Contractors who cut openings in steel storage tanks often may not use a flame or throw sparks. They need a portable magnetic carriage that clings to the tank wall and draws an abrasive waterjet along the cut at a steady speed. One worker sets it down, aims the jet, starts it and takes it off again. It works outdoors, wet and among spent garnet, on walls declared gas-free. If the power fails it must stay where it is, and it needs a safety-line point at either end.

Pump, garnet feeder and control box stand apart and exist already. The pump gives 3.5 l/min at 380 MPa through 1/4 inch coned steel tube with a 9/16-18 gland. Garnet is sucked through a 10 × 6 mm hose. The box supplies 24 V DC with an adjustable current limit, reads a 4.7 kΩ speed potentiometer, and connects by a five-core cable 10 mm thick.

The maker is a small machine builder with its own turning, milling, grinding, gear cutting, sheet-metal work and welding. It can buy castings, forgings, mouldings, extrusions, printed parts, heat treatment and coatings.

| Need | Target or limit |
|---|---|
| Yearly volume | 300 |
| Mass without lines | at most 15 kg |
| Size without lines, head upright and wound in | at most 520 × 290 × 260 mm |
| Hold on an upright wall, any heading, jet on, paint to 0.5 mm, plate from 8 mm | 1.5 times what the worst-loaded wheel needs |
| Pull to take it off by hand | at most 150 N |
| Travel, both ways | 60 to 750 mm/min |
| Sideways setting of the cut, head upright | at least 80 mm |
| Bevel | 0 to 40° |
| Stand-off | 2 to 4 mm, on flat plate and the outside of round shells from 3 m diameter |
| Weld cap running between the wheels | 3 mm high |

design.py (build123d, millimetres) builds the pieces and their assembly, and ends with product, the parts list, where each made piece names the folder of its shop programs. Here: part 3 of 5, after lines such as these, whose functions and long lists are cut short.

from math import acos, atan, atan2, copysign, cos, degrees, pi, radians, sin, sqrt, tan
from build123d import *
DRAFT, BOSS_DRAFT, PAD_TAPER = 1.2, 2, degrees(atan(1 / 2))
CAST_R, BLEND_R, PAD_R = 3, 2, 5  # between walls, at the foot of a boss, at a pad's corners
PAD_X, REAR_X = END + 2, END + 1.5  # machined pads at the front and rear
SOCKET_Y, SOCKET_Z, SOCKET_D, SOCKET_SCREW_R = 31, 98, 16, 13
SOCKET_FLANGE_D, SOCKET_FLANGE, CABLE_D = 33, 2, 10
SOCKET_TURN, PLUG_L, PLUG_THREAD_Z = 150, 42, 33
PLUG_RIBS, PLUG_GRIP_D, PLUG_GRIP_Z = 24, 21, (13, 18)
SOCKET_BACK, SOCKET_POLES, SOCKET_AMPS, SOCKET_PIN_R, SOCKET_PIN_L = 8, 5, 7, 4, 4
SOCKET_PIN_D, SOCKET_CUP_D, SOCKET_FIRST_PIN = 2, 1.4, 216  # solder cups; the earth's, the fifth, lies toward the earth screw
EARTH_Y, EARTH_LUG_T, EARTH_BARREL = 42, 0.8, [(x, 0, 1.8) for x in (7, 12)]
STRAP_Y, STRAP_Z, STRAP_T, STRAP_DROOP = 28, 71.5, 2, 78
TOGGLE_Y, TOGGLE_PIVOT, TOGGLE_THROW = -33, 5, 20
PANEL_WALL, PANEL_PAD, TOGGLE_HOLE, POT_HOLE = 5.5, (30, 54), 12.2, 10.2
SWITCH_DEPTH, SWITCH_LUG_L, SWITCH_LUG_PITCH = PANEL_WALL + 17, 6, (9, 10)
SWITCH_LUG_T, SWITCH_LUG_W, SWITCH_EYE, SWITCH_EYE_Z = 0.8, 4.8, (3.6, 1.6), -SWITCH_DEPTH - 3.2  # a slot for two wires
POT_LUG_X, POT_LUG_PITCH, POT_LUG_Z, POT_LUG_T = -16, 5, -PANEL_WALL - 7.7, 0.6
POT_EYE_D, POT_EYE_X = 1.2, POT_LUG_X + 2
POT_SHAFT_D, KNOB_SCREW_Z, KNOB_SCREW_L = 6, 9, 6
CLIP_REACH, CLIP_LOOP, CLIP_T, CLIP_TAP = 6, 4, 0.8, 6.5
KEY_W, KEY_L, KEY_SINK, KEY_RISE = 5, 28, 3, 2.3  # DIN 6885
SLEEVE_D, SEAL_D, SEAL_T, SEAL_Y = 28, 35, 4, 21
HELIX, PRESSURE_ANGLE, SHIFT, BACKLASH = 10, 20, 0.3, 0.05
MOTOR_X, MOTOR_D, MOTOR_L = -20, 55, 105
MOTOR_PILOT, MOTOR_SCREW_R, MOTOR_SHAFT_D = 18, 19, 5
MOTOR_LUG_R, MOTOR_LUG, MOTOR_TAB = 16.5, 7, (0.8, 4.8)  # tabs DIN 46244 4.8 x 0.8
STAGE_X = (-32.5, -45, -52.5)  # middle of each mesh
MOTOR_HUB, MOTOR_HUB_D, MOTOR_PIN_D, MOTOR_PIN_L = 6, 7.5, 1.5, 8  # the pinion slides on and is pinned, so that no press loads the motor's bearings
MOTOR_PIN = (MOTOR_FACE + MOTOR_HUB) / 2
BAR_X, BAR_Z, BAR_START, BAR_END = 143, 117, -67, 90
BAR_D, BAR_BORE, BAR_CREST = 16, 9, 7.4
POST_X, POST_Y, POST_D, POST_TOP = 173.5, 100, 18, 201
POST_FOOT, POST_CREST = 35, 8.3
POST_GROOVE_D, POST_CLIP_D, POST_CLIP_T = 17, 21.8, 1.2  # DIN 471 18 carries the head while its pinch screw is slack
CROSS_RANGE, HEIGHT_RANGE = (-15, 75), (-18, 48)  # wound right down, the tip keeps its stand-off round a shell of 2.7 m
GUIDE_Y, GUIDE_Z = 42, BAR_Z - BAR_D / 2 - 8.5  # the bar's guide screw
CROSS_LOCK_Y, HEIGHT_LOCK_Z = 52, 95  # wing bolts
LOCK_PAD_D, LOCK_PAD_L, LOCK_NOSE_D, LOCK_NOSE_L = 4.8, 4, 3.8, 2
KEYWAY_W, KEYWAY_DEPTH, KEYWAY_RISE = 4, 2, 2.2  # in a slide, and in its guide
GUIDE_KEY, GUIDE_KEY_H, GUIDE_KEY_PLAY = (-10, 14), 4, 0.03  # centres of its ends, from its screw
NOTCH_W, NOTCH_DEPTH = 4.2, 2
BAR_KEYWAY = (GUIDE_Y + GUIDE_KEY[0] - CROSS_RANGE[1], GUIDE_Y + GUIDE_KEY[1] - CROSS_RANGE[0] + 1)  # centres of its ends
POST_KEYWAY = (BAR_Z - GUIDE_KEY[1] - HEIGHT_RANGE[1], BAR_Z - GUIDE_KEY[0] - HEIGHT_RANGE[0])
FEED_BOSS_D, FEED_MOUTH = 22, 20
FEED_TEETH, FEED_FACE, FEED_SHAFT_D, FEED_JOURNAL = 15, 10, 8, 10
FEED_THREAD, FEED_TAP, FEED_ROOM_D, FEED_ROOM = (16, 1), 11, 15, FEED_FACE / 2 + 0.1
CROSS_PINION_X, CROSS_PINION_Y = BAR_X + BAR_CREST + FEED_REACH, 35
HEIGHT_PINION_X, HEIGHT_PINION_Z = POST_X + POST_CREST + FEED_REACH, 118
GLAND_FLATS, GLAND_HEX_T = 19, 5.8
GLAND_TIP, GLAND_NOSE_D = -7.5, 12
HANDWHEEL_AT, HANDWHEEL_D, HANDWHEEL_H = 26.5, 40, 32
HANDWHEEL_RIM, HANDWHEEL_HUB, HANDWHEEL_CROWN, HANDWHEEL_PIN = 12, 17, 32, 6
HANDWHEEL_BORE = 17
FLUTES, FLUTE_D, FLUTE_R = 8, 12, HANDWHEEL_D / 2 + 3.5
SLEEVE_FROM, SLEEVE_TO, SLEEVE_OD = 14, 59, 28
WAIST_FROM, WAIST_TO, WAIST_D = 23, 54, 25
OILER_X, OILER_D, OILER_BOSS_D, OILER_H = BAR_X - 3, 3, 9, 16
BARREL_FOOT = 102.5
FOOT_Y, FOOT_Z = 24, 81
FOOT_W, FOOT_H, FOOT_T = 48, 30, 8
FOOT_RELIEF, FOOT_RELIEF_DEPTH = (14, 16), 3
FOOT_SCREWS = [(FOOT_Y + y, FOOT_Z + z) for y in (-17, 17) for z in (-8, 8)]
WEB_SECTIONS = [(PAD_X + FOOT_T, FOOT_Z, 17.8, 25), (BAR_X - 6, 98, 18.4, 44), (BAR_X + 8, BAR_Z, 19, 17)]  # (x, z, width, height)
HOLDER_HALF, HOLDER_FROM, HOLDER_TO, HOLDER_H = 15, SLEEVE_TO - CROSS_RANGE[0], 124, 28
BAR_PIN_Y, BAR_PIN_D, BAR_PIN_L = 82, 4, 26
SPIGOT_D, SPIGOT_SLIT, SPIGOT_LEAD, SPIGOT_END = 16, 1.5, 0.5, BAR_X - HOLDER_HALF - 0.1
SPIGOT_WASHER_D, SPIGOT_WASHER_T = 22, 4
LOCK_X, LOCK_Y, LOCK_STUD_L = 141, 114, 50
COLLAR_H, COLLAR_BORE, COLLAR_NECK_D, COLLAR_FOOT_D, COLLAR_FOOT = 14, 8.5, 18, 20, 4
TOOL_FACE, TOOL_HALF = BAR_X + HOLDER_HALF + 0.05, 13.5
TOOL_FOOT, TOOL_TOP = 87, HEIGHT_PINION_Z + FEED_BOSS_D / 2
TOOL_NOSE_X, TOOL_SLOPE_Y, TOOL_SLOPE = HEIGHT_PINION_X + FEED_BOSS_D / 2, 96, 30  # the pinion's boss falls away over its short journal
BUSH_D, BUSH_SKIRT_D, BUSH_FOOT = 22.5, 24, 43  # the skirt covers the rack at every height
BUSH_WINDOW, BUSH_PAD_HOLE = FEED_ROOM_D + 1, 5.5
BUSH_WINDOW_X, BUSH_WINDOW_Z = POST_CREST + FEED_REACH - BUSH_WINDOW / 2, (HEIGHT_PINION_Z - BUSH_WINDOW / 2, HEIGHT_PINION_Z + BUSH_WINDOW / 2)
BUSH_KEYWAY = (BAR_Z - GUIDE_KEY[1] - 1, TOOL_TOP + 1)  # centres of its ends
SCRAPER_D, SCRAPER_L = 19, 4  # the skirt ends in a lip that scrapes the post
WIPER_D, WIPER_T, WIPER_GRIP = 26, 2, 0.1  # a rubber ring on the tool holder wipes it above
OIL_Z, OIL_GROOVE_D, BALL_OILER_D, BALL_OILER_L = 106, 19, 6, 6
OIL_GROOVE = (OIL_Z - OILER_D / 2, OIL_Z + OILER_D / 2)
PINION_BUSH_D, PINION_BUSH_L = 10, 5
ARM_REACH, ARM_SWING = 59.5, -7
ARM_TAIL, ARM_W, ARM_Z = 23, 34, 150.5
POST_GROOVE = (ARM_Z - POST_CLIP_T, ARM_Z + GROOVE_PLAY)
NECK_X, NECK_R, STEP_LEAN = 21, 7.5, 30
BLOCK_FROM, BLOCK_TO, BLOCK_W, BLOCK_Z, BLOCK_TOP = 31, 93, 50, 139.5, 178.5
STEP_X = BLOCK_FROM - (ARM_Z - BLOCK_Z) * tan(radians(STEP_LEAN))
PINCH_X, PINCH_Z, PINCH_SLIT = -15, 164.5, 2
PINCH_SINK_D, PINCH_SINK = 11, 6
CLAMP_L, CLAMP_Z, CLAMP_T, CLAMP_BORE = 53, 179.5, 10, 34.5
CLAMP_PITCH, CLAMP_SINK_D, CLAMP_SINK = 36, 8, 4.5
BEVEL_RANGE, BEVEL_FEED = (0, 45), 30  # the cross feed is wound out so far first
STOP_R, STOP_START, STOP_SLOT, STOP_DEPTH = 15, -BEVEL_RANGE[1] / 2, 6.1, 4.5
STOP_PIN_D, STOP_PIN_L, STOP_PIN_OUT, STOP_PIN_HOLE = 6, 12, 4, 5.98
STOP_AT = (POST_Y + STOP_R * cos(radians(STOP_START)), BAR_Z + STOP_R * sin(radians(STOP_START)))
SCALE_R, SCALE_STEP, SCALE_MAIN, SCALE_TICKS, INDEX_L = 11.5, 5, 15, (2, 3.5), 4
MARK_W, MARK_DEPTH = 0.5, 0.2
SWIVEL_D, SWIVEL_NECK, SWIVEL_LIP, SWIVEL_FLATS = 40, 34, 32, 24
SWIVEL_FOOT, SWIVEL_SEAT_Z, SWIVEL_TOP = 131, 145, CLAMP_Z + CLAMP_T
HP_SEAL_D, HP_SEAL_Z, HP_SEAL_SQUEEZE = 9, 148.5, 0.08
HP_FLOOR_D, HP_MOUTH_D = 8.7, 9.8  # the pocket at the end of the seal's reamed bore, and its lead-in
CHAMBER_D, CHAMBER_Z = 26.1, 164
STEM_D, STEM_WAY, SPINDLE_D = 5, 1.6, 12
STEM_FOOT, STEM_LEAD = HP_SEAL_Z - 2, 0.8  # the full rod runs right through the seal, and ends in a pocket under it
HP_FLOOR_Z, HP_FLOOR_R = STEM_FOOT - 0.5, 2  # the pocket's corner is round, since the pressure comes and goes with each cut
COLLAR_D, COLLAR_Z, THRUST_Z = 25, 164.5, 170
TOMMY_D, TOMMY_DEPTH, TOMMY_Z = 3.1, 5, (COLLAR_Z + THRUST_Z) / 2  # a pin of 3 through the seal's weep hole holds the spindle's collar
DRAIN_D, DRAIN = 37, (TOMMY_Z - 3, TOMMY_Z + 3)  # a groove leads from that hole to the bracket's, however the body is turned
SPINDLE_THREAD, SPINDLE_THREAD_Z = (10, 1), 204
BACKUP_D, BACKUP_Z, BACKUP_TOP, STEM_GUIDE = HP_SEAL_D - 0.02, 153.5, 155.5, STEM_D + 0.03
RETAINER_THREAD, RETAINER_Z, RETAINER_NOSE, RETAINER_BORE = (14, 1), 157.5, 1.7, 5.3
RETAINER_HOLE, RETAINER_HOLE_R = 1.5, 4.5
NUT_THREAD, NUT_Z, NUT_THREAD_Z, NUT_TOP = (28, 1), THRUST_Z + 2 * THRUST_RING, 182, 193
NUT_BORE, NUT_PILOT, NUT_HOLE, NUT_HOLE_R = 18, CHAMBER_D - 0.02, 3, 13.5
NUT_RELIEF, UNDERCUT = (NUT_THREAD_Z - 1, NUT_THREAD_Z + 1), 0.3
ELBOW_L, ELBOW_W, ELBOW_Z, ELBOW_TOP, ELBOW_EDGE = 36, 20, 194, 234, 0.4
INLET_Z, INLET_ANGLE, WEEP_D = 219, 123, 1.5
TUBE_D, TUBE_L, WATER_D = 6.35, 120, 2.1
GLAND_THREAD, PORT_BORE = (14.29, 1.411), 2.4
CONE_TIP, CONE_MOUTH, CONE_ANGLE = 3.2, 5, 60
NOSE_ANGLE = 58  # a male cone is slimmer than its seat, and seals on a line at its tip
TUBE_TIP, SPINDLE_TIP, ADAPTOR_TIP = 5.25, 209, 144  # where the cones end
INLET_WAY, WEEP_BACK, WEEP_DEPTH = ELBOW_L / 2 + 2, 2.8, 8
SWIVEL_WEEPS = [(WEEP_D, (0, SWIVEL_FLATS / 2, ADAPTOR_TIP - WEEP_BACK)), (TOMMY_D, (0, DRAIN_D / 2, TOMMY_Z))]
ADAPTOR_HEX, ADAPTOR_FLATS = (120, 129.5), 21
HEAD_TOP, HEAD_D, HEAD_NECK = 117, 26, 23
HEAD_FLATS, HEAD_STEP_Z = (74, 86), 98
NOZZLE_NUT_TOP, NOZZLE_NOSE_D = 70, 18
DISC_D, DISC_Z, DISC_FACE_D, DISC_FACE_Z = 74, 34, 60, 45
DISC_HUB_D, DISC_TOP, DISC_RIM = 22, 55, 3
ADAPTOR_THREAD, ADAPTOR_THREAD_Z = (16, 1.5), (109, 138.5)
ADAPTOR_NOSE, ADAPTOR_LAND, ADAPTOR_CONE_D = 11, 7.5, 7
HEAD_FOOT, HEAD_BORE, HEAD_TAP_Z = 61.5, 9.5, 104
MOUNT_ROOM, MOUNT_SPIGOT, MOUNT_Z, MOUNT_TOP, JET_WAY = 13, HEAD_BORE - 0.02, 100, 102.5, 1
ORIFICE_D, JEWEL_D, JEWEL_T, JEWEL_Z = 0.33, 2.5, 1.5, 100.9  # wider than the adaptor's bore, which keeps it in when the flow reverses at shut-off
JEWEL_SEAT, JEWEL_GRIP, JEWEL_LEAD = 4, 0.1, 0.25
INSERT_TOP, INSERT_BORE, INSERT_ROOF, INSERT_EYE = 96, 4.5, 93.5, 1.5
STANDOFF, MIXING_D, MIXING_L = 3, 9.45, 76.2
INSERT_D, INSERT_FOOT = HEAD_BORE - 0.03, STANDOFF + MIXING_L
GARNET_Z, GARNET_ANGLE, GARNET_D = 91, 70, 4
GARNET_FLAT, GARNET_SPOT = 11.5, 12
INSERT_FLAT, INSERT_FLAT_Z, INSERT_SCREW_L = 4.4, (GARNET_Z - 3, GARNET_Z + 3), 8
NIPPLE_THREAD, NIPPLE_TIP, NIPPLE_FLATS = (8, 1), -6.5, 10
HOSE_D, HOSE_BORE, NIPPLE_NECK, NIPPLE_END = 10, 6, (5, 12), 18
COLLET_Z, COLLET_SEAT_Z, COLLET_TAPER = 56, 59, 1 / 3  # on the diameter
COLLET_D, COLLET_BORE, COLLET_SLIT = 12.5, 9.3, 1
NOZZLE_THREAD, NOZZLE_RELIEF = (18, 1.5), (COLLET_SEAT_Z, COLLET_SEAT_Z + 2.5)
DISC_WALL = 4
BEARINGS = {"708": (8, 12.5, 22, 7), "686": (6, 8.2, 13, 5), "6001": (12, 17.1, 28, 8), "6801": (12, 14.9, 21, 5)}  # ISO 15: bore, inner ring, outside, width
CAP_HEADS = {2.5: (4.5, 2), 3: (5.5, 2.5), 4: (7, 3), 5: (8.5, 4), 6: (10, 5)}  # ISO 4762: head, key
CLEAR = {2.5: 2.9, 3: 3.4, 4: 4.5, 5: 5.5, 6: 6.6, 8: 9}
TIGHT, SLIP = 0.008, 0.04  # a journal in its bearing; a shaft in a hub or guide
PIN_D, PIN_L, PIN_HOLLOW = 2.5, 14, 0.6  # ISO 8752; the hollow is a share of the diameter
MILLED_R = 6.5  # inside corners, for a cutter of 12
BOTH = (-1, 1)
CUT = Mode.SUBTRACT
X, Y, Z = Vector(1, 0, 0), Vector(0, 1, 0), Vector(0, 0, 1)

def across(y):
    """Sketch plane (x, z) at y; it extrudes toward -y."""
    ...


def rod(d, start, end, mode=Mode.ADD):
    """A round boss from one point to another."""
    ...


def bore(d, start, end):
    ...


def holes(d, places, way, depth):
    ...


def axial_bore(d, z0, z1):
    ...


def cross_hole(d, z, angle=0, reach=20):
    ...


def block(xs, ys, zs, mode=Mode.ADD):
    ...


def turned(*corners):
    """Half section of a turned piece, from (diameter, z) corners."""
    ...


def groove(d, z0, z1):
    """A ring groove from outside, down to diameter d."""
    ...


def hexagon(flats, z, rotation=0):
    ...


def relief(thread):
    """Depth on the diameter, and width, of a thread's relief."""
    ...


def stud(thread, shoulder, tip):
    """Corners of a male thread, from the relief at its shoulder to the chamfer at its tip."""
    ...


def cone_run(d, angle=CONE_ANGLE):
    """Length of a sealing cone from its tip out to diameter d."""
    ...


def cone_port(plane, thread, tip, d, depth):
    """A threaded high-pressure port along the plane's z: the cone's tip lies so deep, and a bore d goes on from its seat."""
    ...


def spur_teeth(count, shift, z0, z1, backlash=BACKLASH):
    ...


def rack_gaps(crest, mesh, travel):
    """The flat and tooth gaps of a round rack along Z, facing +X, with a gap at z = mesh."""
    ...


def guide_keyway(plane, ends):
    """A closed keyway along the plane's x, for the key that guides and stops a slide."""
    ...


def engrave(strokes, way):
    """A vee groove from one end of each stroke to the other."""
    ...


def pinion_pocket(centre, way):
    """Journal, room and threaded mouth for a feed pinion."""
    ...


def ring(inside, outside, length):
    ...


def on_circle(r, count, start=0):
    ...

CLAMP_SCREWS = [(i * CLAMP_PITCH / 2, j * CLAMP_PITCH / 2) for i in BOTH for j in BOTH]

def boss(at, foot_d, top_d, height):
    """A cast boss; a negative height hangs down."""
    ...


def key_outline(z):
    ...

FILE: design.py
# ---------------------------------------------------------------- head mount
def cross_feed_casting(stock=0):
    """It is drawn along X, with machining stock on the foot, the sleeve's ends and the bosses."""
    step, pinion, y0, y1 = (SLEEVE_OD - WAIST_D) / 2, (CROSS_PINION_X, CROSS_PINION_Y), SLEEVE_FROM, SLEEVE_TO
    with BuildPart() as sleeve:
        revolve(turned((0, y0 - stock), (SLEEVE_OD, y0 - stock), (SLEEVE_OD, WAIST_FROM), (WAIST_D, WAIST_FROM + step),
                       (WAIST_D, WAIST_TO - step), (SLEEVE_OD, WAIST_TO), (SLEEVE_OD, y1 + stock), (0, y1 + stock)), Axis.Z)
        fillet(sleeve.edges().filter_by(GeomType.CIRCLE).filter_by_position(Axis.Z, y0 + 1, y1 - 1), BLEND_R)
    with BuildPart() as barrel:
        rod(FEED_BOSS_D, (*pinion, GUIDE_Z), (*pinion, BAR_Z + FEED_MOUTH + stock))
        split(bisect_by=Plane((*pinion, BARREL_FOOT), z_dir=Z.rotate(Axis.Y, -DRAFT)))
        fillet(barrel.faces().sort_by(Axis.Z)[0].edges(), BLEND_R)
    with BuildPart() as part:
        with BuildSketch(Plane.YZ.offset(PAD_X + FOOT_T)):  # foot and web
            with Locations((FOOT_Y, FOOT_Z)):
                RectangleRounded(FOOT_W, FOOT_H, PAD_R)
        extrude(amount=-FOOT_T - stock, taper=DRAFT)
        for x, z, width, height in WEB_SECTIONS:
            with BuildSketch(Plane.YZ.offset(x)):
                with Locations((FOOT_Y, z)):
                    RectangleRounded(width, height, CAST_R)
        loft(ruled=True)
        fillet(part.faces().filter_by(Axis.X).sort_by(Axis.X)[1].inner_wires()[0].edges(), 1.5)
        with BuildSketch(Plane.YZ.offset(PAD_X + FOOT_RELIEF_DEPTH)):  # the foot is relieved under the web
            with Locations((FOOT_Y, FOOT_Z)):
                RectangleRounded(*FOOT_RELIEF, PAD_R)
        extrude(amount=-FOOT_RELIEF_DEPTH - stock, taper=-PAD_TAPER, mode=CUT)
        fillet(part.edges(Select.LAST).group_by(Axis.X)[-1], BLEND_R)
        add(Plane((BAR_X, 0, BAR_Z), x_dir=Z, z_dir=Y).location * sleeve.part)
        add(barrel.part)
        boss((OILER_X, CROSS_PINION_Y, BAR_Z), OILER_BOSS_D + 2, OILER_BOSS_D, OILER_H)
        with BuildSketch(Plane.XY.offset(GUIDE_Z - stock)):  # for guide screw and wing bolt
            with Locations((BAR_X, (GUIDE_Y + CROSS_LOCK_Y) / 2)):
                SlotCenterToCenter(CROSS_LOCK_Y - GUIDE_Y, 12, rotation=90)
        extrude(amount=10 + stock)
    return part.part

def make_cross_feed_seat():
    casting = cross_feed_casting()
    with BuildPart() as part:
        add(casting)
        bore(BAR_D, (BAR_X, SLEEVE_FROM, BAR_Z), (BAR_X, SLEEVE_TO, BAR_Z))
        block((BAR_X - KEYWAY_W / 2, BAR_X + KEYWAY_W / 2), (SLEEVE_FROM, SLEEVE_TO), (BAR_Z - BAR_D / 2 - KEYWAY_RISE, BAR_Z), CUT)
        pinion_pocket((CROSS_PINION_X, CROSS_PINION_Y, BAR_Z), Z)
        holes(OILER_D, [(OILER_X, CROSS_PINION_Y, BAR_Z)], Z, FEED_MOUTH)
        for d, y in ((4, GUIDE_Y), (6, CROSS_LOCK_Y)):
            bore(d, (BAR_X, y, GUIDE_Z), (BAR_X, y, BAR_Z))
        holes(CLEAR[5], [(PAD_X, *at) for at in FOOT_SCREWS], X, FOOT_T)
    return part.part


def make_cross_bar():
    """z is the carriage's y; the teeth face +X, the keyway +Y, toward the wall."""
    d = BAR_D - SLIP
    with BuildPart() as part:
        revolve(turned((BAR_BORE, BAR_START), (d - 1.2, BAR_START), (d, BAR_START + 0.6), (d, BAR_END - 0.6), (d - 1.2, BAR_END), (BAR_BORE, BAR_END)), Axis.Z)
        extrude(rack_gaps(BAR_CREST, CROSS_PINION_Y, CROSS_RANGE), BAR_D, both=True, mode=CUT)
        extrude(guide_keyway(Plane((0, BAR_D / 2, 0), x_dir=Z, z_dir=-Y), BAR_KEYWAY), KEYWAY_DEPTH, mode=CUT)
        cross_hole(BAR_PIN_D, BAR_PIN_Y, 90)
    return part.part


def make_height_post():
    with BuildPart() as part:
        rod(POST_D - SLIP, (0, 0, POST_FOOT), (0, 0, POST_TOP))
        chamfer(part.edges().filter_by(GeomType.CIRCLE), 0.8)
        # Circlip groove, rack and keyway
        groove(POST_GROOVE_D, *POST_GROOVE)
        extrude(rack_gaps(POST_CREST, HEIGHT_PINION_Z, HEIGHT_RANGE), POST_D, both=True, mode=CUT)
        extrude(guide_keyway(Plane((-POST_D / 2, 0, 0), x_dir=Z, z_dir=X), POST_KEYWAY), KEYWAY_DEPTH, mode=CUT)
    return part.part


def make_feed_pinion():
    with BuildPart() as part:
        rod(FEED_SHAFT_D - SLIP, (0, 0, 1 - FEED_JOURNAL), (0, 0, HANDWHEEL_AT + HANDWHEEL_BORE - 2))
        chamfer(part.edges().filter_by(GeomType.CIRCLE), 0.5)
        spur_teeth(FEED_TEETH, SHIFT, -FEED_FACE / 2, FEED_FACE / 2)
        cross_hole(PIN_D, HANDWHEEL_AT + HANDWHEEL_PIN, 90)
    return part.part


def make_pinion_gland():
    """z = 0 is the mouth of the pinion's pocket."""
    nose = FEED_ROOM - FEED_MOUTH
    with BuildPart() as part:
        extrude(hexagon(GLAND_FLATS, 0), GLAND_HEX_T)
        revolve(turned((0, 0), (FEED_BOSS_D, 0), (FEED_BOSS_D, GLAND_HEX_T - 1), (GLAND_FLATS - 0.5, GLAND_HEX_T), (0, GLAND_HEX_T)),
                Axis.Z, mode=Mode.INTERSECT)
        revolve(turned((0, 0), *stud(FEED_THREAD, 0, GLAND_TIP), (GLAND_NOSE_D, GLAND_TIP), (GLAND_NOSE_D, nose), (0, nose)), Axis.Z)
        axial_bore(FEED_SHAFT_D, nose, GLAND_HEX_T)
    return part.part


def make_handwheel():
    rim = HANDWHEEL_H - HANDWHEEL_RIM
    with BuildPart() as part:
        revolve(turned((0, 0), (HANDWHEEL_HUB - 1, 0), (HANDWHEEL_HUB + 1, rim - 2), (HANDWHEEL_D - 3, rim), (HANDWHEEL_D, rim + 1.5), (HANDWHEEL_D, HANDWHEEL_H - 2.5),
                       (HANDWHEEL_D - 3, HANDWHEEL_H - 1), (HANDWHEEL_CROWN, HANDWHEEL_H - 1), (HANDWHEEL_CROWN - 1, HANDWHEEL_H), (0, HANDWHEEL_H)), Axis.Z)
        with BuildSketch():
            with PolarLocations(FLUTE_R, FLUTES):
                Circle(FLUTE_D / 2)
        extrude(amount=HANDWHEEL_H, mode=CUT)
        axial_bore(FEED_SHAFT_D, 0, HANDWHEEL_BORE)
        cross_hole(PIN_D, HANDWHEEL_PIN, 90)
    return part.part


def make_guide_key():  # keeps a slide from turning; a screw's tip lies in its notch, and the cross feed's wing bolt bears on it
    """z = 0 faces the keyway's floor."""
    with BuildPart() as part:
        with BuildSketch():
            SlotCenterPoint((sum(GUIDE_KEY) / 2, 0), (GUIDE_KEY[1], 0), KEYWAY_W - GUIDE_KEY_PLAY)
        extrude(amount=GUIDE_KEY_H)
        block((-NOTCH_W / 2, NOTCH_W / 2), (-KEYWAY_W, KEYWAY_W), (GUIDE_KEY_H - NOTCH_DEPTH, GUIDE_KEY_H), CUT)
    return part.part


def make_lock_pad():  # lies under the height's wing bolt, whose tip would burr the post
    with BuildPart() as part:
        revolve(turned((0, 0), (LOCK_NOSE_D, 0), (LOCK_NOSE_D, LOCK_NOSE_L), (LOCK_PAD_D, LOCK_NOSE_L + (LOCK_PAD_D - LOCK_NOSE_D) / 2),
                       (LOCK_PAD_D, LOCK_PAD_L), (0, LOCK_PAD_L)), Axis.Z)
    return part.part


def stop_slot():
    """The arc that the bevel's stop pin runs in."""
    with BuildSketch(Plane.YZ.offset(BAR_X + HOLDER_HALF)) as slot:
        with BuildLine(mode=Mode.PRIVATE) as path:
            CenterArc((POST_Y, BAR_Z), STOP_R, STOP_START, BEVEL_RANGE[1])
        SlotArc(path.wire(), STOP_SLOT)
    return slot.sketch


def bevel_ticks():
    """The ends of each tick of the bevel's scale, on the bar holder's rear face."""
    centre = Vector(BAR_X - HOLDER_HALF, POST_Y, BAR_Z)
    return [[centre - Y.rotate(Axis.X, angle) * r for r in (SCALE_R, SCALE_R + SCALE_TICKS[angle % SCALE_MAIN == 0])]
            for angle in range(BEVEL_RANGE[0], BEVEL_RANGE[1] + 1, SCALE_STEP)]


def bevel_index():
    rim = Vector(SPIGOT_WASHER_D / 2, 0, SPIGOT_WASHER_T)
    return [(rim - X * INDEX_L, rim + X * MARK_W)]


def make_bar_holder():
    x0, x1, z0, z1 = BAR_X - HOLDER_HALF, BAR_X + HOLDER_HALF, BAR_Z - HOLDER_H / 2, BAR_Z + HOLDER_H / 2
    with BuildPart() as part:
        block((x0, x1), (HOLDER_FROM, HOLDER_TO), (z0, z1))
        chamfer(part.edges().filter_by(Axis.X), 1)
        bore(BAR_D, (BAR_X, HOLDER_FROM, BAR_Z), (BAR_X, BAR_END, BAR_Z))
        bore(BAR_PIN_D, (BAR_X, BAR_PIN_Y, z0), (BAR_X, BAR_PIN_Y, z1))
        # Slit bore for the tool holder's spigot, the stop pin's slot and the scale
        bore(SPIGOT_D, (x0, POST_Y, BAR_Z), (x1, POST_Y, BAR_Z))
        block((x0, x1), (POST_Y, HOLDER_TO), (BAR_Z - SPIGOT_SLIT / 2, BAR_Z + SPIGOT_SLIT / 2), CUT)
        bore(8, (LOCK_X, LOCK_Y, z0), (LOCK_X, LOCK_Y, BAR_Z))
        bore(CLEAR[8], (LOCK_X, LOCK_Y, BAR_Z), (LOCK_X, LOCK_Y, z1))
        extrude(stop_slot(), STOP_DEPTH, dir=-X, mode=CUT)
        engrave(bevel_ticks(), X)
    return part.part


def make_lock_collar():
    with BuildPart() as part:
        revolve(turned((COLLAR_BORE, 0), (COLLAR_FOOT_D, 0), (COLLAR_FOOT_D, COLLAR_FOOT), (COLLAR_NECK_D, COLLAR_FOOT + 2),
                       (COLLAR_NECK_D, COLLAR_H - 1), (COLLAR_NECK_D - 2, COLLAR_H), (COLLAR_BORE, COLLAR_H)), Axis.Z)
    return part.part


def tool_holder_outline():
    with BuildSketch(across(POST_Y + FEED_MOUTH)) as outline:
        with Locations((TOOL_FACE, TOOL_FOOT)):
            Rectangle(POST_X + TOOL_HALF - TOOL_FACE, HEIGHT_PINION_Z - TOOL_FOOT, align=Align.MIN)
            Rectangle(HEIGHT_PINION_X - TOOL_FACE, TOOL_TOP - TOOL_FOOT, align=Align.MIN)
        with Locations((HEIGHT_PINION_X, HEIGHT_PINION_Z)):
            Circle(FEED_BOSS_D / 2)
        fillet(outline.vertices().sort_by_distance((POST_X + TOOL_HALF, HEIGHT_PINION_Z - FEED_BOSS_D / 2))[0], MILLED_R)
    return outline.sketch


def make_tool_holder():
    with BuildPart() as part:
        extrude(tool_holder_outline(), FEED_MOUTH + TOOL_HALF)
        split(bisect_by=Plane((TOOL_NOSE_X, TOOL_SLOPE_Y, 0), z_dir=-X.rotate(Axis.Z, -TOOL_SLOPE)))
        # Spigot, the bushes' seats, pinion's pocket, guide screw, wing bolt, stop pin and oiler
        rod(SPIGOT_D - SLIP, (TOOL_FACE, POST_Y, BAR_Z), (SPIGOT_END, POST_Y, BAR_Z))
        chamfer(part.edges().group_by(Axis.X)[0], SPIGOT_LEAD)
        bore(BUSH_D, (POST_X, POST_Y, TOOL_FOOT), (POST_X, POST_Y, TOOL_TOP))
        pinion_pocket((HEIGHT_PINION_X, POST_Y, HEIGHT_PINION_Z), Y)
        holes(PINION_BUSH_D, [(HEIGHT_PINION_X, POST_Y - FEED_ROOM, HEIGHT_PINION_Z)], -Y, PINION_BUSH_L + 0.5)
        bore(4, (SPIGOT_END, POST_Y, BAR_Z), (POST_X, POST_Y, BAR_Z))
        bore(CLEAR[4], (SPIGOT_END, POST_Y, BAR_Z), (TOOL_FACE - 4, POST_Y, BAR_Z))
        holes(6, [(POST_X, POST_Y, HEIGHT_LOCK_Z)], Y, FEED_MOUTH)
        holes(STOP_PIN_HOLE, [(TOOL_FACE, *STOP_AT)], X, STOP_PIN_L - STOP_PIN_OUT + 0.5)
        with Locations(Plane((POST_X, POST_Y + FEED_MOUTH, OIL_Z), z_dir=Y)):
            CounterBoreHole(OILER_D / 2, BALL_OILER_D / 2, BALL_OILER_L + 0.5, FEED_MOUTH)
    return part.part


def make_post_bush():  # bonded into the tool holder with retaining compound
    seat = BUSH_D - SLIP
    with BuildPart() as part:
        revolve(turned((POST_D, BUSH_FOOT), (SCRAPER_D, BUSH_FOOT), (BUSH_SKIRT_D, BUSH_FOOT + SCRAPER_L), (BUSH_SKIRT_D, TOOL_FOOT),
                       (seat, TOOL_FOOT), (seat, TOOL_TOP - 0.5), (seat - 1, TOOL_TOP), (POST_D, TOOL_TOP)), Axis.Z)
        axial_bore(OIL_GROOVE_D, *OIL_GROOVE)  # it leads the oil round to rack and key
        block((BUSH_WINDOW_X, BUSH_D), (-BUSH_D, BUSH_D), BUSH_WINDOW_Z, CUT)
        extrude(guide_keyway(Plane((0, 0, 0), x_dir=Z, z_dir=-X), BUSH_KEYWAY), BUSH_D, mode=CUT)
        holes(BUSH_PAD_HOLE, [(0, 0, HEIGHT_LOCK_Z)], Y, BUSH_D)
        holes(OILER_D + 1, [(0, 0, OIL_Z)], Y, BUSH_D)
    return part.part


def make_post_wiper():  # its hole follows the rack's crests
    with BuildPart() as part:
        with BuildSketch():
            Circle(WIPER_D / 2)
            Circle(POST_D / 2 - WIPER_GRIP, mode=CUT)
            with Locations((POST_CREST - WIPER_GRIP, 0)):
                Rectangle(WIPER_T, FEED_FACE, align=(Align.MIN, Align.CENTER))
        extrude(amount=WIPER_T)
    return part.part


def make_spigot_washer():  # it turns with the tool holder; its index is set to the scale's zero as its screw is tightened
    with BuildPart() as part:
        rod(SPIGOT_WASHER_D, (0, 0, 0), (0, 0, SPIGOT_WASHER_T))
        axial_bore(CLEAR[4], 0, SPIGOT_WASHER_T)
        engrave(bevel_index(), -Z)
    return part.part


# ---------------------------------------------------------------- head
def make_head_bracket():
    """The post is at x = 0, the jet at ARM_REACH."""
    with BuildPart() as part:
        with BuildSketch(Plane.XY.offset(BLOCK_Z)):
            half = [(-ARM_TAIL, ARM_W / 2), (NECK_X, ARM_W / 2), (BLOCK_FROM, BLOCK_W / 2), (BLOCK_TO, BLOCK_W / 2)]
            Polygon(*[(x, -y) for x, y in half], *half[::-1], align=None)
        extrude(amount=BLOCK_TOP - BLOCK_Z)
        fillet(part.edges().filter_by(Axis.Z).filter_by_position(Axis.X, NECK_X - 1, NECK_X + 1), NECK_R)
        with BuildSketch(Plane.XZ):
            Polygon((-ARM_TAIL, BLOCK_Z), (BLOCK_FROM, BLOCK_Z), (STEP_X, ARM_Z), (-ARM_TAIL, ARM_Z), align=None)
        extrude(amount=BLOCK_W, both=True, mode=CUT)
        axial_bore(POST_D, BLOCK_Z, BLOCK_TOP)
        block((-ARM_TAIL, 0), (-PINCH_SLIT / 2, PINCH_SLIT / 2), (BLOCK_Z, BLOCK_TOP), CUT)
        bore(6, (PINCH_X, 0, PINCH_Z), (PINCH_X, -ARM_W / 2, PINCH_Z))
        with Locations(Plane((PINCH_X, ARM_W / 2, PINCH_Z), z_dir=Y)):
            CounterBoreHole(CLEAR[6] / 2, PINCH_SINK_D / 2, PINCH_SINK, ARM_W / 2)
        with Locations((ARM_REACH, 0, BLOCK_TOP)):  # the swivel's seat
            CounterBoreHole(SWIVEL_LIP / 2, SWIVEL_D / 2, BLOCK_TOP - SWIVEL_SEAT_Z)
            with Locations(CLAMP_SCREWS):
                Hole(2, 13)
        holes(TOMMY_D, [(ARM_REACH, 0, TOMMY_Z)], Y, BLOCK_W)  # the swivel's seal weeps here, away from the operator
    return part.part


def make_clamp_plate():
    with BuildPart() as part:
        with BuildSketch(Plane.XY.offset(CLAMP_Z)):
            RectangleRounded(CLAMP_L, BLOCK_W - 1, 1)
            Circle(CLAMP_BORE / 2, mode=CUT)
        extrude(amount=CLAMP_T)
        with Locations([(x, y, SWIVEL_TOP) for x, y in CLAMP_SCREWS]):
            CounterBoreHole(CLEAR[4] / 2, CLAMP_SINK_D / 2, CLAMP_SINK)
    return part.part


def make_swivel_body():
    d = SWIVEL_D - SLIP
    with BuildPart() as part:
        revolve(turned((0, SWIVEL_SEAT_Z), (d - 1, SWIVEL_SEAT_Z), (d, SWIVEL_SEAT_Z + 0.5), (d, CLAMP_Z), (SWIVEL_NECK, CLAMP_Z),
                       (SWIVEL_NECK, SWIVEL_TOP), (0, SWIVEL_TOP)), Axis.Z)
        extrude(hexagon(SWIVEL_FLATS, SWIVEL_FOOT), SWIVEL_SEAT_Z - SWIVEL_FOOT)
        cone_port(Plane.XY.offset(SWIVEL_FOOT), ADAPTOR_THREAD, ADAPTOR_TIP - SWIVEL_FOOT, PORT_BORE, HP_FLOOR_Z - SWIVEL_FOOT)
        for size, floor in ((HP_FLOOR_D, HP_FLOOR_Z), (RETAINER_THREAD[0], RETAINER_Z), (CHAMBER_D, CHAMBER_Z), (NUT_THREAD[0], NUT_RELIEF[0])):
            axial_bore(size, floor, SWIVEL_TOP)
        fillet(part.edges().filter_by(GeomType.CIRCLE).sort_by_distance((HP_FLOOR_D / 2, 0, HP_FLOOR_Z))[0], HP_FLOOR_R)
        with Locations((0, 0, RETAINER_Z)):
            CounterSinkHole(HP_SEAL_D / 2, HP_MOUTH_D / 2, RETAINER_Z - HP_SEAL_Z, CONE_ANGLE)
        axial_bore(NUT_THREAD[0] + UNDERCUT, *NUT_RELIEF)
        groove(DRAIN_D, *DRAIN)
        for size, at in SWIVEL_WEEPS:
            holes(size, [at], -Y, WEEP_DEPTH)
    return part.part


def make_backup_ring():  # it lies in the seal's own bore, which hoops it, and shuts the gap round the stem: 405 MPa on a yield of 1000
    return ring(STEM_GUIDE, BACKUP_D, BACKUP_TOP - BACKUP_Z)


def make_seal_retainer():  # screwed in with a pin spanner; its pilot in the seal's bore backs the whole ring, and carries the seal's 17 kN
    d, depth = RETAINER_THREAD[0], relief(RETAINER_THREAD)[0]
    with BuildPart() as part:
        revolve(turned((RETAINER_BORE, BACKUP_TOP), (BACKUP_D, BACKUP_TOP), (BACKUP_D, RETAINER_Z), (d - depth, RETAINER_Z),
                       (d - depth, RETAINER_Z + RETAINER_NOSE - depth / 2), (d, RETAINER_Z + RETAINER_NOSE), (d, CHAMBER_Z), (RETAINER_BORE, CHAMBER_Z)), Axis.Z)
        holes(RETAINER_HOLE, [(s * RETAINER_HOLE_R, 0, CHAMBER_Z) for s in BOTH], -Z, 2)
    return part.part


def make_swivel_spindle():
    journal, screw = SPINDLE_D + TIGHT, stud(SPINDLE_THREAD, NUT_TOP, SPINDLE_THREAD_Z)
    nose = screw[-1][0]
    with BuildPart() as part:
        revolve(turned((STEM_WAY, STEM_FOOT), (STEM_D - 0.6, STEM_FOOT), (STEM_D, STEM_FOOT + STEM_LEAD), (STEM_D, COLLAR_Z), (COLLAR_D, COLLAR_Z), (COLLAR_D, THRUST_Z),
                       (journal, THRUST_Z), (journal, NUT_TOP - 0.4), (journal - 0.8, NUT_TOP), *screw,
                       (nose, SPINDLE_TIP - cone_run(nose, NOSE_ANGLE)), (CONE_TIP, SPINDLE_TIP), (STEM_WAY, SPINDLE_TIP)), Axis.Z)
        holes(TOMMY_D, [(0, COLLAR_D / 2, TOMMY_Z)], -Y, TOMMY_DEPTH)
    return part.part


def make_swivel_nut():
    """Its pilot in the body's chamber sets the upper bearing true to the seal's bore."""
    _, _, outside, width = BEARINGS["6801"]
    seat, screw = outside - TIGHT, stud(NUT_THREAD, SWIVEL_TOP, NUT_THREAD_Z)
    with BuildPart() as part:
        revolve(turned((NUT_BORE, NUT_Z), (NUT_BORE, NUT_TOP - width), (seat, NUT_TOP - width), (seat, NUT_TOP), (SWIVEL_NECK - 2, NUT_TOP),
                       (SWIVEL_NECK, NUT_TOP - 1), (SWIVEL_NECK, SWIVEL_TOP), *screw, (NUT_PILOT, NUT_THREAD_Z), (NUT_PILOT, NUT_Z + 0.3), (NUT_PILOT - 0.6, NUT_Z)), Axis.Z)
        holes(NUT_HOLE, [(s * NUT_HOLE_R, 0, NUT_TOP) for s in BOTH], -Z, 2.5)  # for a pin spanner
    return part.part


def make_elbow():
    """The inlet looks along +X: 9/16-18 port with a 60 degree seat for 1/4 inch coned tube."""
    with BuildPart() as part:
        block((-ELBOW_L / 2, ELBOW_L / 2), (-ELBOW_W / 2, ELBOW_W / 2), (ELBOW_Z, ELBOW_TOP))
        chamfer(part.edges().filter_by(Axis.Y), ELBOW_EDGE)
        chamfer(part.faces().filter_by(Axis.Y).edges(), ELBOW_EDGE)
        cone_port(Plane.XY.offset(ELBOW_Z), SPINDLE_THREAD, SPINDLE_TIP - ELBOW_Z, WATER_D, INLET_Z - ELBOW_Z)
        cone_port(Plane((ELBOW_L / 2, 0, INLET_Z), x_dir=Y, z_dir=-X), GLAND_THREAD, ELBOW_L / 2 - TUBE_TIP, PORT_BORE, INLET_WAY)
        # A weep hole at the floor of each port
        holes(WEEP_D, [(TUBE_TIP + WEEP_BACK, 0, INLET_Z)], Z, ELBOW_L)
        holes(WEEP_D, [(0, 0, SPINDLE_TIP - WEEP_BACK)], -X, ELBOW_L)
    return part.part


def make_inlet_adaptor():
    lower, upper = (stud(ADAPTOR_THREAD, *ends) for ends in zip(ADAPTOR_HEX, ADAPTOR_THREAD_Z))
    with BuildPart() as part:
        extrude(hexagon(ADAPTOR_FLATS, ADAPTOR_HEX[0]), ADAPTOR_HEX[1] - ADAPTOR_HEX[0])
        # Its lapped land seals on the orifice mount at 35 N m (550 to 670 MPa), its cone in the swivel at 20 N m, each against a spanner on the hexagon
        revolve(turned((0, MOUNT_TOP), (ADAPTOR_LAND, MOUNT_TOP), (ADAPTOR_NOSE, MOUNT_TOP + (ADAPTOR_NOSE - ADAPTOR_LAND) / 2),
                       (ADAPTOR_NOSE, ADAPTOR_THREAD_Z[0]), *reversed(lower), *upper, (ADAPTOR_CONE_D, ADAPTOR_THREAD_Z[1]),
                       (ADAPTOR_CONE_D, ADAPTOR_TIP - cone_run(ADAPTOR_CONE_D, NOSE_ANGLE)), (CONE_TIP, ADAPTOR_TIP), (0, ADAPTOR_TIP)), Axis.Z)
        axial_bore(WATER_D, MOUNT_TOP, ADAPTOR_TIP)
    return part.part


def make_head_body():
    """The garnet port looks along +X. One bore lines up orifice mount, chamber and mixing tube."""
    shoulder, flats_top = HEAD_FLATS
    with BuildPart() as part:
        revolve(turned((0, HEAD_FOOT), *reversed(stud(NOZZLE_THREAD, shoulder, HEAD_FOOT)), (HEAD_NECK - 0.5, shoulder), (HEAD_D, shoulder + 1),
                       (HEAD_D, HEAD_STEP_Z), (HEAD_NECK, HEAD_STEP_Z + 1.5), (HEAD_NECK, HEAD_TOP - 1), (HEAD_NECK - 2, HEAD_TOP), (0, HEAD_TOP)), Axis.Z)
        with BuildSketch(Plane.XY.offset(shoulder)):  # spanner flats
            Circle(HEAD_D)
            RegularPolygon(HEAD_NECK / 2, 6, major_radius=False, rotation=30, mode=CUT)
        extrude(amount=flats_top - shoulder, mode=CUT)
        # Bore, counterbore, garnet port, set screw and weep hole
        axial_bore(HEAD_BORE, HEAD_FOOT, HEAD_TOP)
        axial_bore(MOUNT_ROOM, MOUNT_Z, HEAD_TOP)
        axial_bore(ADAPTOR_THREAD[0], HEAD_TAP_Z, HEAD_TOP)
        holes(NIPPLE_THREAD[0], [(0, 0, GARNET_Z)], X, HEAD_D)
        holes(GARNET_SPOT, [(GARNET_FLAT, 0, GARNET_Z)], X, HEAD_D)
        holes(4, [(0, 0, GARNET_Z)], Y, HEAD_D)
        holes(WEEP_D, [(0, 0, MOUNT_TOP)], X, HEAD_D)
    return part.part


def make_orifice_mount():  # its top is lapped, and seals on the adaptor's land; its spigot centres it in the mixing tube's bore
    foot, spigot, flange = INSERT_TOP + 0.1, MOUNT_SPIGOT, MOUNT_ROOM - 0.2
    with BuildPart() as part:
        revolve(turned((JET_WAY, foot), (spigot - 0.8, foot), (spigot, foot + 0.4), (spigot, MOUNT_Z), (flange, MOUNT_Z), (flange, MOUNT_TOP), (JET_WAY, MOUNT_TOP)), Axis.Z)
        axial_bore(JEWEL_SEAT, JEWEL_Z, MOUNT_TOP)
    return part.part


def make_jewel_ring():  # centres the jewel in its mount and seals round it
    with BuildPart() as part:
        rod(JEWEL_SEAT + JEWEL_GRIP, (0, 0, 0), (0, 0, JEWEL_T))
        axial_bore(JEWEL_D - JEWEL_GRIP, 0, JEWEL_T)
        chamfer(part.edges().group_by(Axis.Z)[0], JEWEL_LEAD)
    return part.part


def make_chamber_insert():
    with BuildPart() as part:
        rod(INSERT_D, (0, 0, INSERT_FOOT), (0, 0, INSERT_TOP))
        axial_bore(INSERT_BORE, INSERT_FOOT, INSERT_ROOF)
        axial_bore(INSERT_EYE, INSERT_FOOT, INSERT_TOP)
        holes(GARNET_D, [(0, 0, GARNET_Z)], X, HEAD_BORE)
        block((-HEAD_BORE, HEAD_BORE), (INSERT_FLAT, HEAD_BORE), INSERT_FLAT_Z, CUT)
    return part.part


def collet_cone(z):
    """Corners of the collet's taper, from its large end down to a height."""
    return [(COLLET_D, COLLET_SEAT_Z), (COLLET_D - COLLET_TAPER * (COLLET_SEAT_Z - z), z)]


def make_collet():  # a slit ring that springs onto the mixing tube; its back bears on the head body, and the nut's cone shuts it
    with BuildPart() as part:
        revolve(turned((COLLET_BORE, COLLET_Z), (COLLET_BORE, HEAD_FOOT), (COLLET_D, HEAD_FOOT), *collet_cone(COLLET_Z)), Axis.Z)
        block((-COLLET_D, 0), (-COLLET_SLIT / 2, COLLET_SLIT / 2), (COLLET_Z, HEAD_FOOT), CUT)
    return part.part

def make_nozzle_nut():  # tightened by hand; its knurl is drawn plain
    with BuildPart() as part:
        revolve(turned(*collet_cone(DISC_TOP), (NOZZLE_NOSE_D, DISC_TOP), (HEAD_NECK, DISC_TOP + 2), (HEAD_NECK, NOZZLE_NUT_TOP - 1), (HEAD_NECK - 2, NOZZLE_NUT_TOP),
                       (COLLET_D, NOZZLE_NUT_TOP)), Axis.Z)
        axial_bore(NOZZLE_THREAD[0], COLLET_SEAT_Z, NOZZLE_NUT_TOP)
        axial_bore(NOZZLE_THREAD[0] + UNDERCUT, *NOZZLE_RELIEF)
    return part.part


def make_garnet_nipple():  # M8x1, with a barb for hose 10 x 6
    root, barb = NIPPLE_NECK
    with BuildPart() as part:
        extrude(hexagon(NIPPLE_FLATS, 0), root)
        revolve(turned((0, NIPPLE_TIP), *reversed(stud(NIPPLE_THREAD, 0, NIPPLE_TIP)), (HOSE_BORE, root), (HOSE_BORE, barb), (HOSE_BORE + 1, barb),
                       (HOSE_BORE - 0.4, NIPPLE_END), (0, NIPPLE_END)), Axis.Z)
        axial_bore(GARNET_D, NIPPLE_TIP, NIPPLE_END)
    return part.part


def make_splash_disc():
    grip, under = MIXING_D - 0.3, DISC_FACE_Z - DISC_WALL
    with BuildPart() as part:
        revolve(turned((grip, DISC_TOP), (NOZZLE_NOSE_D, DISC_TOP), (DISC_HUB_D - 1, DISC_TOP - 1.5), (DISC_HUB_D, DISC_FACE_Z + 2),
                       (DISC_HUB_D + 4, DISC_FACE_Z), (DISC_FACE_D, DISC_FACE_Z), (DISC_D - 0.2, DISC_Z + DISC_RIM), (DISC_D, DISC_Z),
                       (DISC_D - 2 * DISC_RIM, DISC_Z), (DISC_FACE_D - DISC_WALL, under), (grip, under)), Axis.Z)
        fillet([edge for edge in part.edges().filter_by(GeomType.CIRCLE) if edge.radius > MIXING_D / 2 and edge.center().Z > DISC_Z + 1], 1.5)
    return part.part


# ---------------------------------------------------------------- bought parts
def make_cap_screw(d, length):
    head, key = CAP_HEADS[d]
    with BuildPart() as part:
        revolve(turned((0, -length), (0.78 * d, -length), (d, 0.12 * d - length), (d, 0), (head, 0), (head, 0.9 * d), (0.9 * head, d), (0, d)), Axis.Z)
        extrude(hexagon(key, d), -0.55 * d, mode=CUT)
    return part.part


def make_countersunk_screw(length):  # ISO 10642 M4
    with BuildPart() as part:
        revolve(turned((0, -length), (3.2, -length), (4, 0.4 - length), (4, -2.48), (8.96, 0), (0, 0)), Axis.Z)
        extrude(hexagon(2.5, 0), -1.8, mode=CUT)
    return part.part


def make_button_screw(length):  # ISO 7380 M5
    with BuildPart() as part:
        with BuildSketch(Plane.XZ):
            with BuildLine():
                shank = Polyline((1.9, 2.75), (0, 2.75), (0, -length), (1.9, -length), (2.5, 0.6 - length), (2.5, 0), (4.75, 0), (4.75, 0.4))
                RadiusArc(shank @ 0, shank @ 1, 5.5)
            make_face()
        revolve(axis=Axis.Z)
        extrude(hexagon(3, 2.75), -2, mode=CUT)
    return part.part


def make_pan_screw(d, length):
    head, high = {3: (5.6, 2.4), 4: (8, 3.1), 5: (9.5, 3.7)}[d]  # ISO 7045
    with BuildPart() as part:
        revolve(turned((0, -length), (0.78 * d, -length), (d, 0.12 * d - length), (d, 0), (head, 0), (head, high), (0, high)), Axis.Z)
        fillet(part.edges().group_by(Axis.Z)[-1], high / 2)
        with BuildSketch(Plane.XY.offset(high)):
            Rectangle(head / 2, d / 5)
            Rectangle(d / 5, head / 2)
        extrude(amount=-0.6 * high, mode=CUT)
    return part.part


def make_set_screw(d, length):
    with BuildPart() as part:
        revolve(turned((0, -length), (0.78 * d, -length), (d, 0.12 * d - length), (d, 0), (0, 0)), Axis.Z)
        extrude(hexagon(d / 2, 0), -d / 2, mode=CUT)
    return part.part


def make_nut(d, flats, high):
    with BuildPart() as part:
        extrude(hexagon(flats, 0), high)
        revolve(turned((d, 0), (flats - 0.1, 0), (1.16 * flats, d / 10), (1.16 * flats, high - d / 10), (flats - 0.1, high), (d, high)), Axis.Z, mode=Mode.INTERSECT)
    return part.part


def make_pin(d, length):
    with BuildPart() as part:
        rod(d, (0, 0, 0), (0, 0, length))
        chamfer(part.edges().filter_by(GeomType.CIRCLE), 0.25)
    return part.part


def make_spring_pin(d, length):
    return ring(PIN_HOLLOW * d, d, length)


def make_lock_stud():
    with BuildPart() as part:
        rod(8, (0, 0, 0), (0, 0, -LOCK_STUD_L))
        chamfer(part.edges().filter_by(GeomType.CIRCLE), 0.6)
    return part.part


def make_key():
    with BuildPart() as part:
        extrude(key_outline(0), KEY_W)
    return part.part


def make_circlip(inside, outside, thick):  # without its lugs
    with BuildPart() as part:
        add(ring(inside, outside, thick))
        block((0, -outside), (-1.5, 1.5), (0, thick), CUT)
    return part.part


def make_inner_ring(number):
    d, between, _, width = BEARINGS[number]
    return ring(d, between, width)


def make_outer_ring(number):
    _, between, outside, width = BEARINGS[number]
    return ring(between + 0.1, outside, width)


def make_o_ring(inside, cord):
    with BuildPart() as part:
        Torus((inside + cord) / 2, cord / 2)
    return part.part


def make_lip_seal():
    with BuildPart() as part:
        revolve(turned((SEAL_D, 0), (SEAL_D, SEAL_T), (SLEEVE_D + 1.5, SEAL_T), (SLEEVE_D, 1.5), (SLEEVE_D, 1), (SLEEVE_D + 2, 0.5), (SLEEVE_D + 3.5, SEAL_T - 1.2),
                       (SEAL_D - 2.5, SEAL_T - 1.2), (SEAL_D - 2.5, 0)), Axis.Z)
    return part.part


def make_wing_bolt(d, length):
    """Light pattern; z = 0 is its tip."""
    span = 3 * d - 5
    half = [(4, 1), (span, d + 1), (span - 1, 2.5 * d), (d, 2 * d + 1), (3, d)]
    with BuildPart() as part:
        revolve(turned((0, 0), (d - 1.5, 0), (d, 0.7), (d, length), (d + 5, length), (d + 3, length + d + 1), (0, length + d + 1)), Axis.Z)
        with BuildSketch(Plane.XZ.shift_origin((0, 0, length))) as wings:
            Polygon(*half, *[(-x, z) for x, z in reversed(half)], align=None)
            fillet(wings.vertices().filter_by_position(Axis.Y, d + 0.5, 3 * d), 2.5)
        extrude(amount=1.1, both=True)
    return part.part


def make_eye_bolt():
    with BuildPart() as part:
        revolve(turned((0, -9), (5, -9), (6, -8.4), (6, 0), (13, 0), (13, 3), (8, 6), (6, 11), (0, 11)), Axis.Z)
        with Locations(Plane((0, 0, 19), x_dir=Z, z_dir=Y)):
            Torus(8, 2.3)
    return part.part


def make_motor_case():
    """z = 0 is the flange; the shaft points to -z."""
    with BuildPart() as part:
        revolve(turned((MOTOR_SHAFT_D + 0.1, -2), (MOTOR_PILOT - 0.02, -2), (MOTOR_PILOT - 0.02, 0), (MOTOR_D, 0), (MOTOR_D, MOTOR_L - 3), (MOTOR_D - 6, MOTOR_L), (20, MOTOR_L),
                       (18, MOTOR_L + 3), (0, MOTOR_L + 3), (0, 30.1), (MOTOR_SHAFT_D + 0.1, 30.1)), Axis.Z)
        for x, y in on_circle(MOTOR_SCREW_R, 4, 45):
            bore(4, (x, y, 0), (x, y, 10))
        for s in BOTH:
            rod(10, (0, 0, MOTOR_L - 14), (s * (MOTOR_D / 2 + 1), 0, MOTOR_L - 14))  # brush caps
            with Locations((s * MOTOR_LUG_R, 0, MOTOR_L + MOTOR_LUG / 2)):
                Box(*MOTOR_TAB, MOTOR_LUG)  # terminals
    return part.part


def make_motor_shaft():
    with BuildPart() as part:
        rod(MOTOR_SHAFT_D, (0, 0, -16), (0, 0, 30))
        cross_hole(MOTOR_PIN_D, STAGE_X[0] + MOTOR_PIN - MOTOR_X, 90)
    return part.part


def make_switch_body():
    """z = 0 is the panel's face."""
    with BuildPart() as part:
        block((-13, 13), (-9, 9), (-SWITCH_DEPTH, -PANEL_WALL))
        with Locations((0, 0, -SWITCH_DEPTH - SWITCH_LUG_L / 2)):
            with GridLocations(*SWITCH_LUG_PITCH, 3, 2):
                Box(SWITCH_LUG_T, SWITCH_LUG_W, SWITCH_LUG_L)
        with BuildSketch(Plane.YZ):  # the solder lugs' eyes
            with Locations([(s * SWITCH_LUG_PITCH[1] / 2, SWITCH_EYE_Z) for s in BOTH]):
                SlotOverall(*SWITCH_EYE, rotation=90)
        extrude(amount=SWITCH_LUG_PITCH[0] + SWITCH_LUG_T, both=True, mode=CUT)
        revolve(turned((0, -PANEL_WALL), (12, -PANEL_WALL), (12, 9), (10, 11), (0, 11)), Axis.Z)
        with Locations((0, 0, TOGGLE_PIVOT)):
            Sphere(3.05, mode=CUT)
            Cone(1.9, 4.4, 6, align=(Align.CENTER, Align.CENTER, Align.MIN), mode=CUT)
    return part.part


def make_switch_lever():
    with BuildPart() as part:
        Sphere(3)
        revolve(turned((0, 0), (3, 0), (3.4, 7), (5.5, 18), (4.8, 19.3), (3, 20), (0, 20)), Axis.Z)
    return part.part


def make_potentiometer():
    """z = 0 is the panel's face."""
    with BuildPart() as part:
        revolve(turned((0, -PANEL_WALL - 12), (23, -PANEL_WALL - 12), (23, -PANEL_WALL), (10, -PANEL_WALL), (10, 4), (0, 4)), Axis.Z)
        with Locations([(POT_LUG_X, k * POT_LUG_PITCH, POT_LUG_Z) for k in (-1, 0, 1)]):
            Box(7, 2.4, POT_LUG_T, align=(Align.MIN, Align.CENTER, Align.CENTER))
        holes(POT_EYE_D, [(POT_EYE_X, k * POT_LUG_PITCH, POT_LUG_Z - POT_LUG_T / 2) for k in (-1, 0, 1)], Z, POT_LUG_T)
        axial_bore(POT_SHAFT_D + 0.1, -10.1, 4)
    return part.part


def make_potentiometer_shaft():
    with BuildPart() as part:
        rod(POT_SHAFT_D, (0, 0, -10), (0, 0, 18))
    return part.part


def make_socket():
    """z = 0 lies on its gasket."""
    with BuildPart() as part:
        revolve(turned((0, -SOCKET_BACK), (SOCKET_D - 0.2, -SOCKET_BACK), (SOCKET_D - 0.2, 0), (SOCKET_FLANGE_D, 0), (SOCKET_FLANGE_D, SOCKET_FLANGE),
                       (18, SOCKET_FLANGE), (18, 14), (13, 14), (13, 5), (0, 5)), Axis.Z)
        with PolarLocations(SOCKET_SCREW_R, 3):
            Hole(CLEAR[3] / 2)
        with BuildSketch(Plane.XY.offset(-SOCKET_BACK)):  # solder cups
            with PolarLocations(SOCKET_PIN_R, SOCKET_POLES, SOCKET_FIRST_PIN):
                Circle(SOCKET_PIN_D / 2)
                Circle(SOCKET_CUP_D / 2, mode=CUT)
        extrude(amount=-SOCKET_PIN_L)
    return part.part


def make_plug():
    with BuildPart() as part:
        revolve(turned((0, 5), (12.9, 5), (12.9, 14), (18, 14), (18, 8), (22, 8), (22, 10), (20, 10.5), (20, 13), (21, 13.5), (21, 17), (19, 18), (15, 18), (15, 29),
                       (19, 29), (19, PLUG_L), (16, PLUG_L), (16, PLUG_THREAD_Z), (0, PLUG_THREAD_Z)), Axis.Z)
        with BuildSketch(Plane.XY.offset(PLUG_GRIP_Z[0])):  # the coupling ring's knurl
            with PolarLocations(PLUG_GRIP_D / 2, PLUG_RIBS, 180 / PLUG_RIBS):
                RegularPolygon(0.4, 4)
        extrude(amount=PLUG_GRIP_Z[1] - PLUG_GRIP_Z[0], mode=CUT)
    return part.part


def make_socket_cap():
    """The socket's rubber cap, hanging by its strap; z = 0 is the housing's rear face."""
    with BuildPart() as part:
        with BuildLine(Plane.XZ) as strap:
            JernArc((3, STRAP_T / 2), (1, 0), 10, STRAP_DROOP)
        start, way = strap.line @ 1, strap.line % 1
        with BuildSketch(Plane.YZ.offset(3)):
            with Locations((0, STRAP_T / 2)):
                Rectangle(5, 1.2)
        sweep()
        back = Plane(start, x_dir=way, z_dir=way.cross(Y)).offset(-0.6)
        with BuildSketch(back):
            Rectangle(20, 5, align=(Align.MIN, Align.CENTER))
            with Locations((33, 0)):
                SlotOverall(16, 8)  # pull tab
        extrude(amount=1.2)
        with Locations(back * Pos(22.5, 0)):
            Cylinder(10.5, 7, align=(Align.CENTER, Align.CENTER, Align.MIN))
            with Locations((0, 0, 2)):
                Cylinder(8.8, 5, align=(Align.CENTER, Align.CENTER, Align.MIN), mode=CUT)
        add(ring(4.2, 9, STRAP_T))
    return part.part


def make_lead_clip():
    """z = 0 is the face that it is screwed to; the loop lies on +Y, along X."""
    r, half = CLIP_LOOP / 2 + CLIP_T, 3.5
    with BuildPart() as part:
        block((-half, half), (-half, CLIP_REACH), (-2 * CLIP_T, 0))
        rod(2 * r, (-half, CLIP_REACH, -r), (half, CLIP_REACH, -r))
        bore(CLIP_LOOP, (-half, CLIP_REACH, -r), (half, CLIP_REACH, -r))
        axial_bore(CLEAR[3], -r, 0)
    return part.part


def make_earth_lug():
    with BuildPart() as part:
        rod(8, (0, 0, 0), (0, 0, EARTH_LUG_T))
        block((0, 8), (-1.2, 1.2), (0, EARTH_LUG_T))
        rod(3.4, *EARTH_BARREL)
        bore(1.8, *EARTH_BARREL)
        axial_bore(4.3, 0, EARTH_LUG_T)
    return part.part
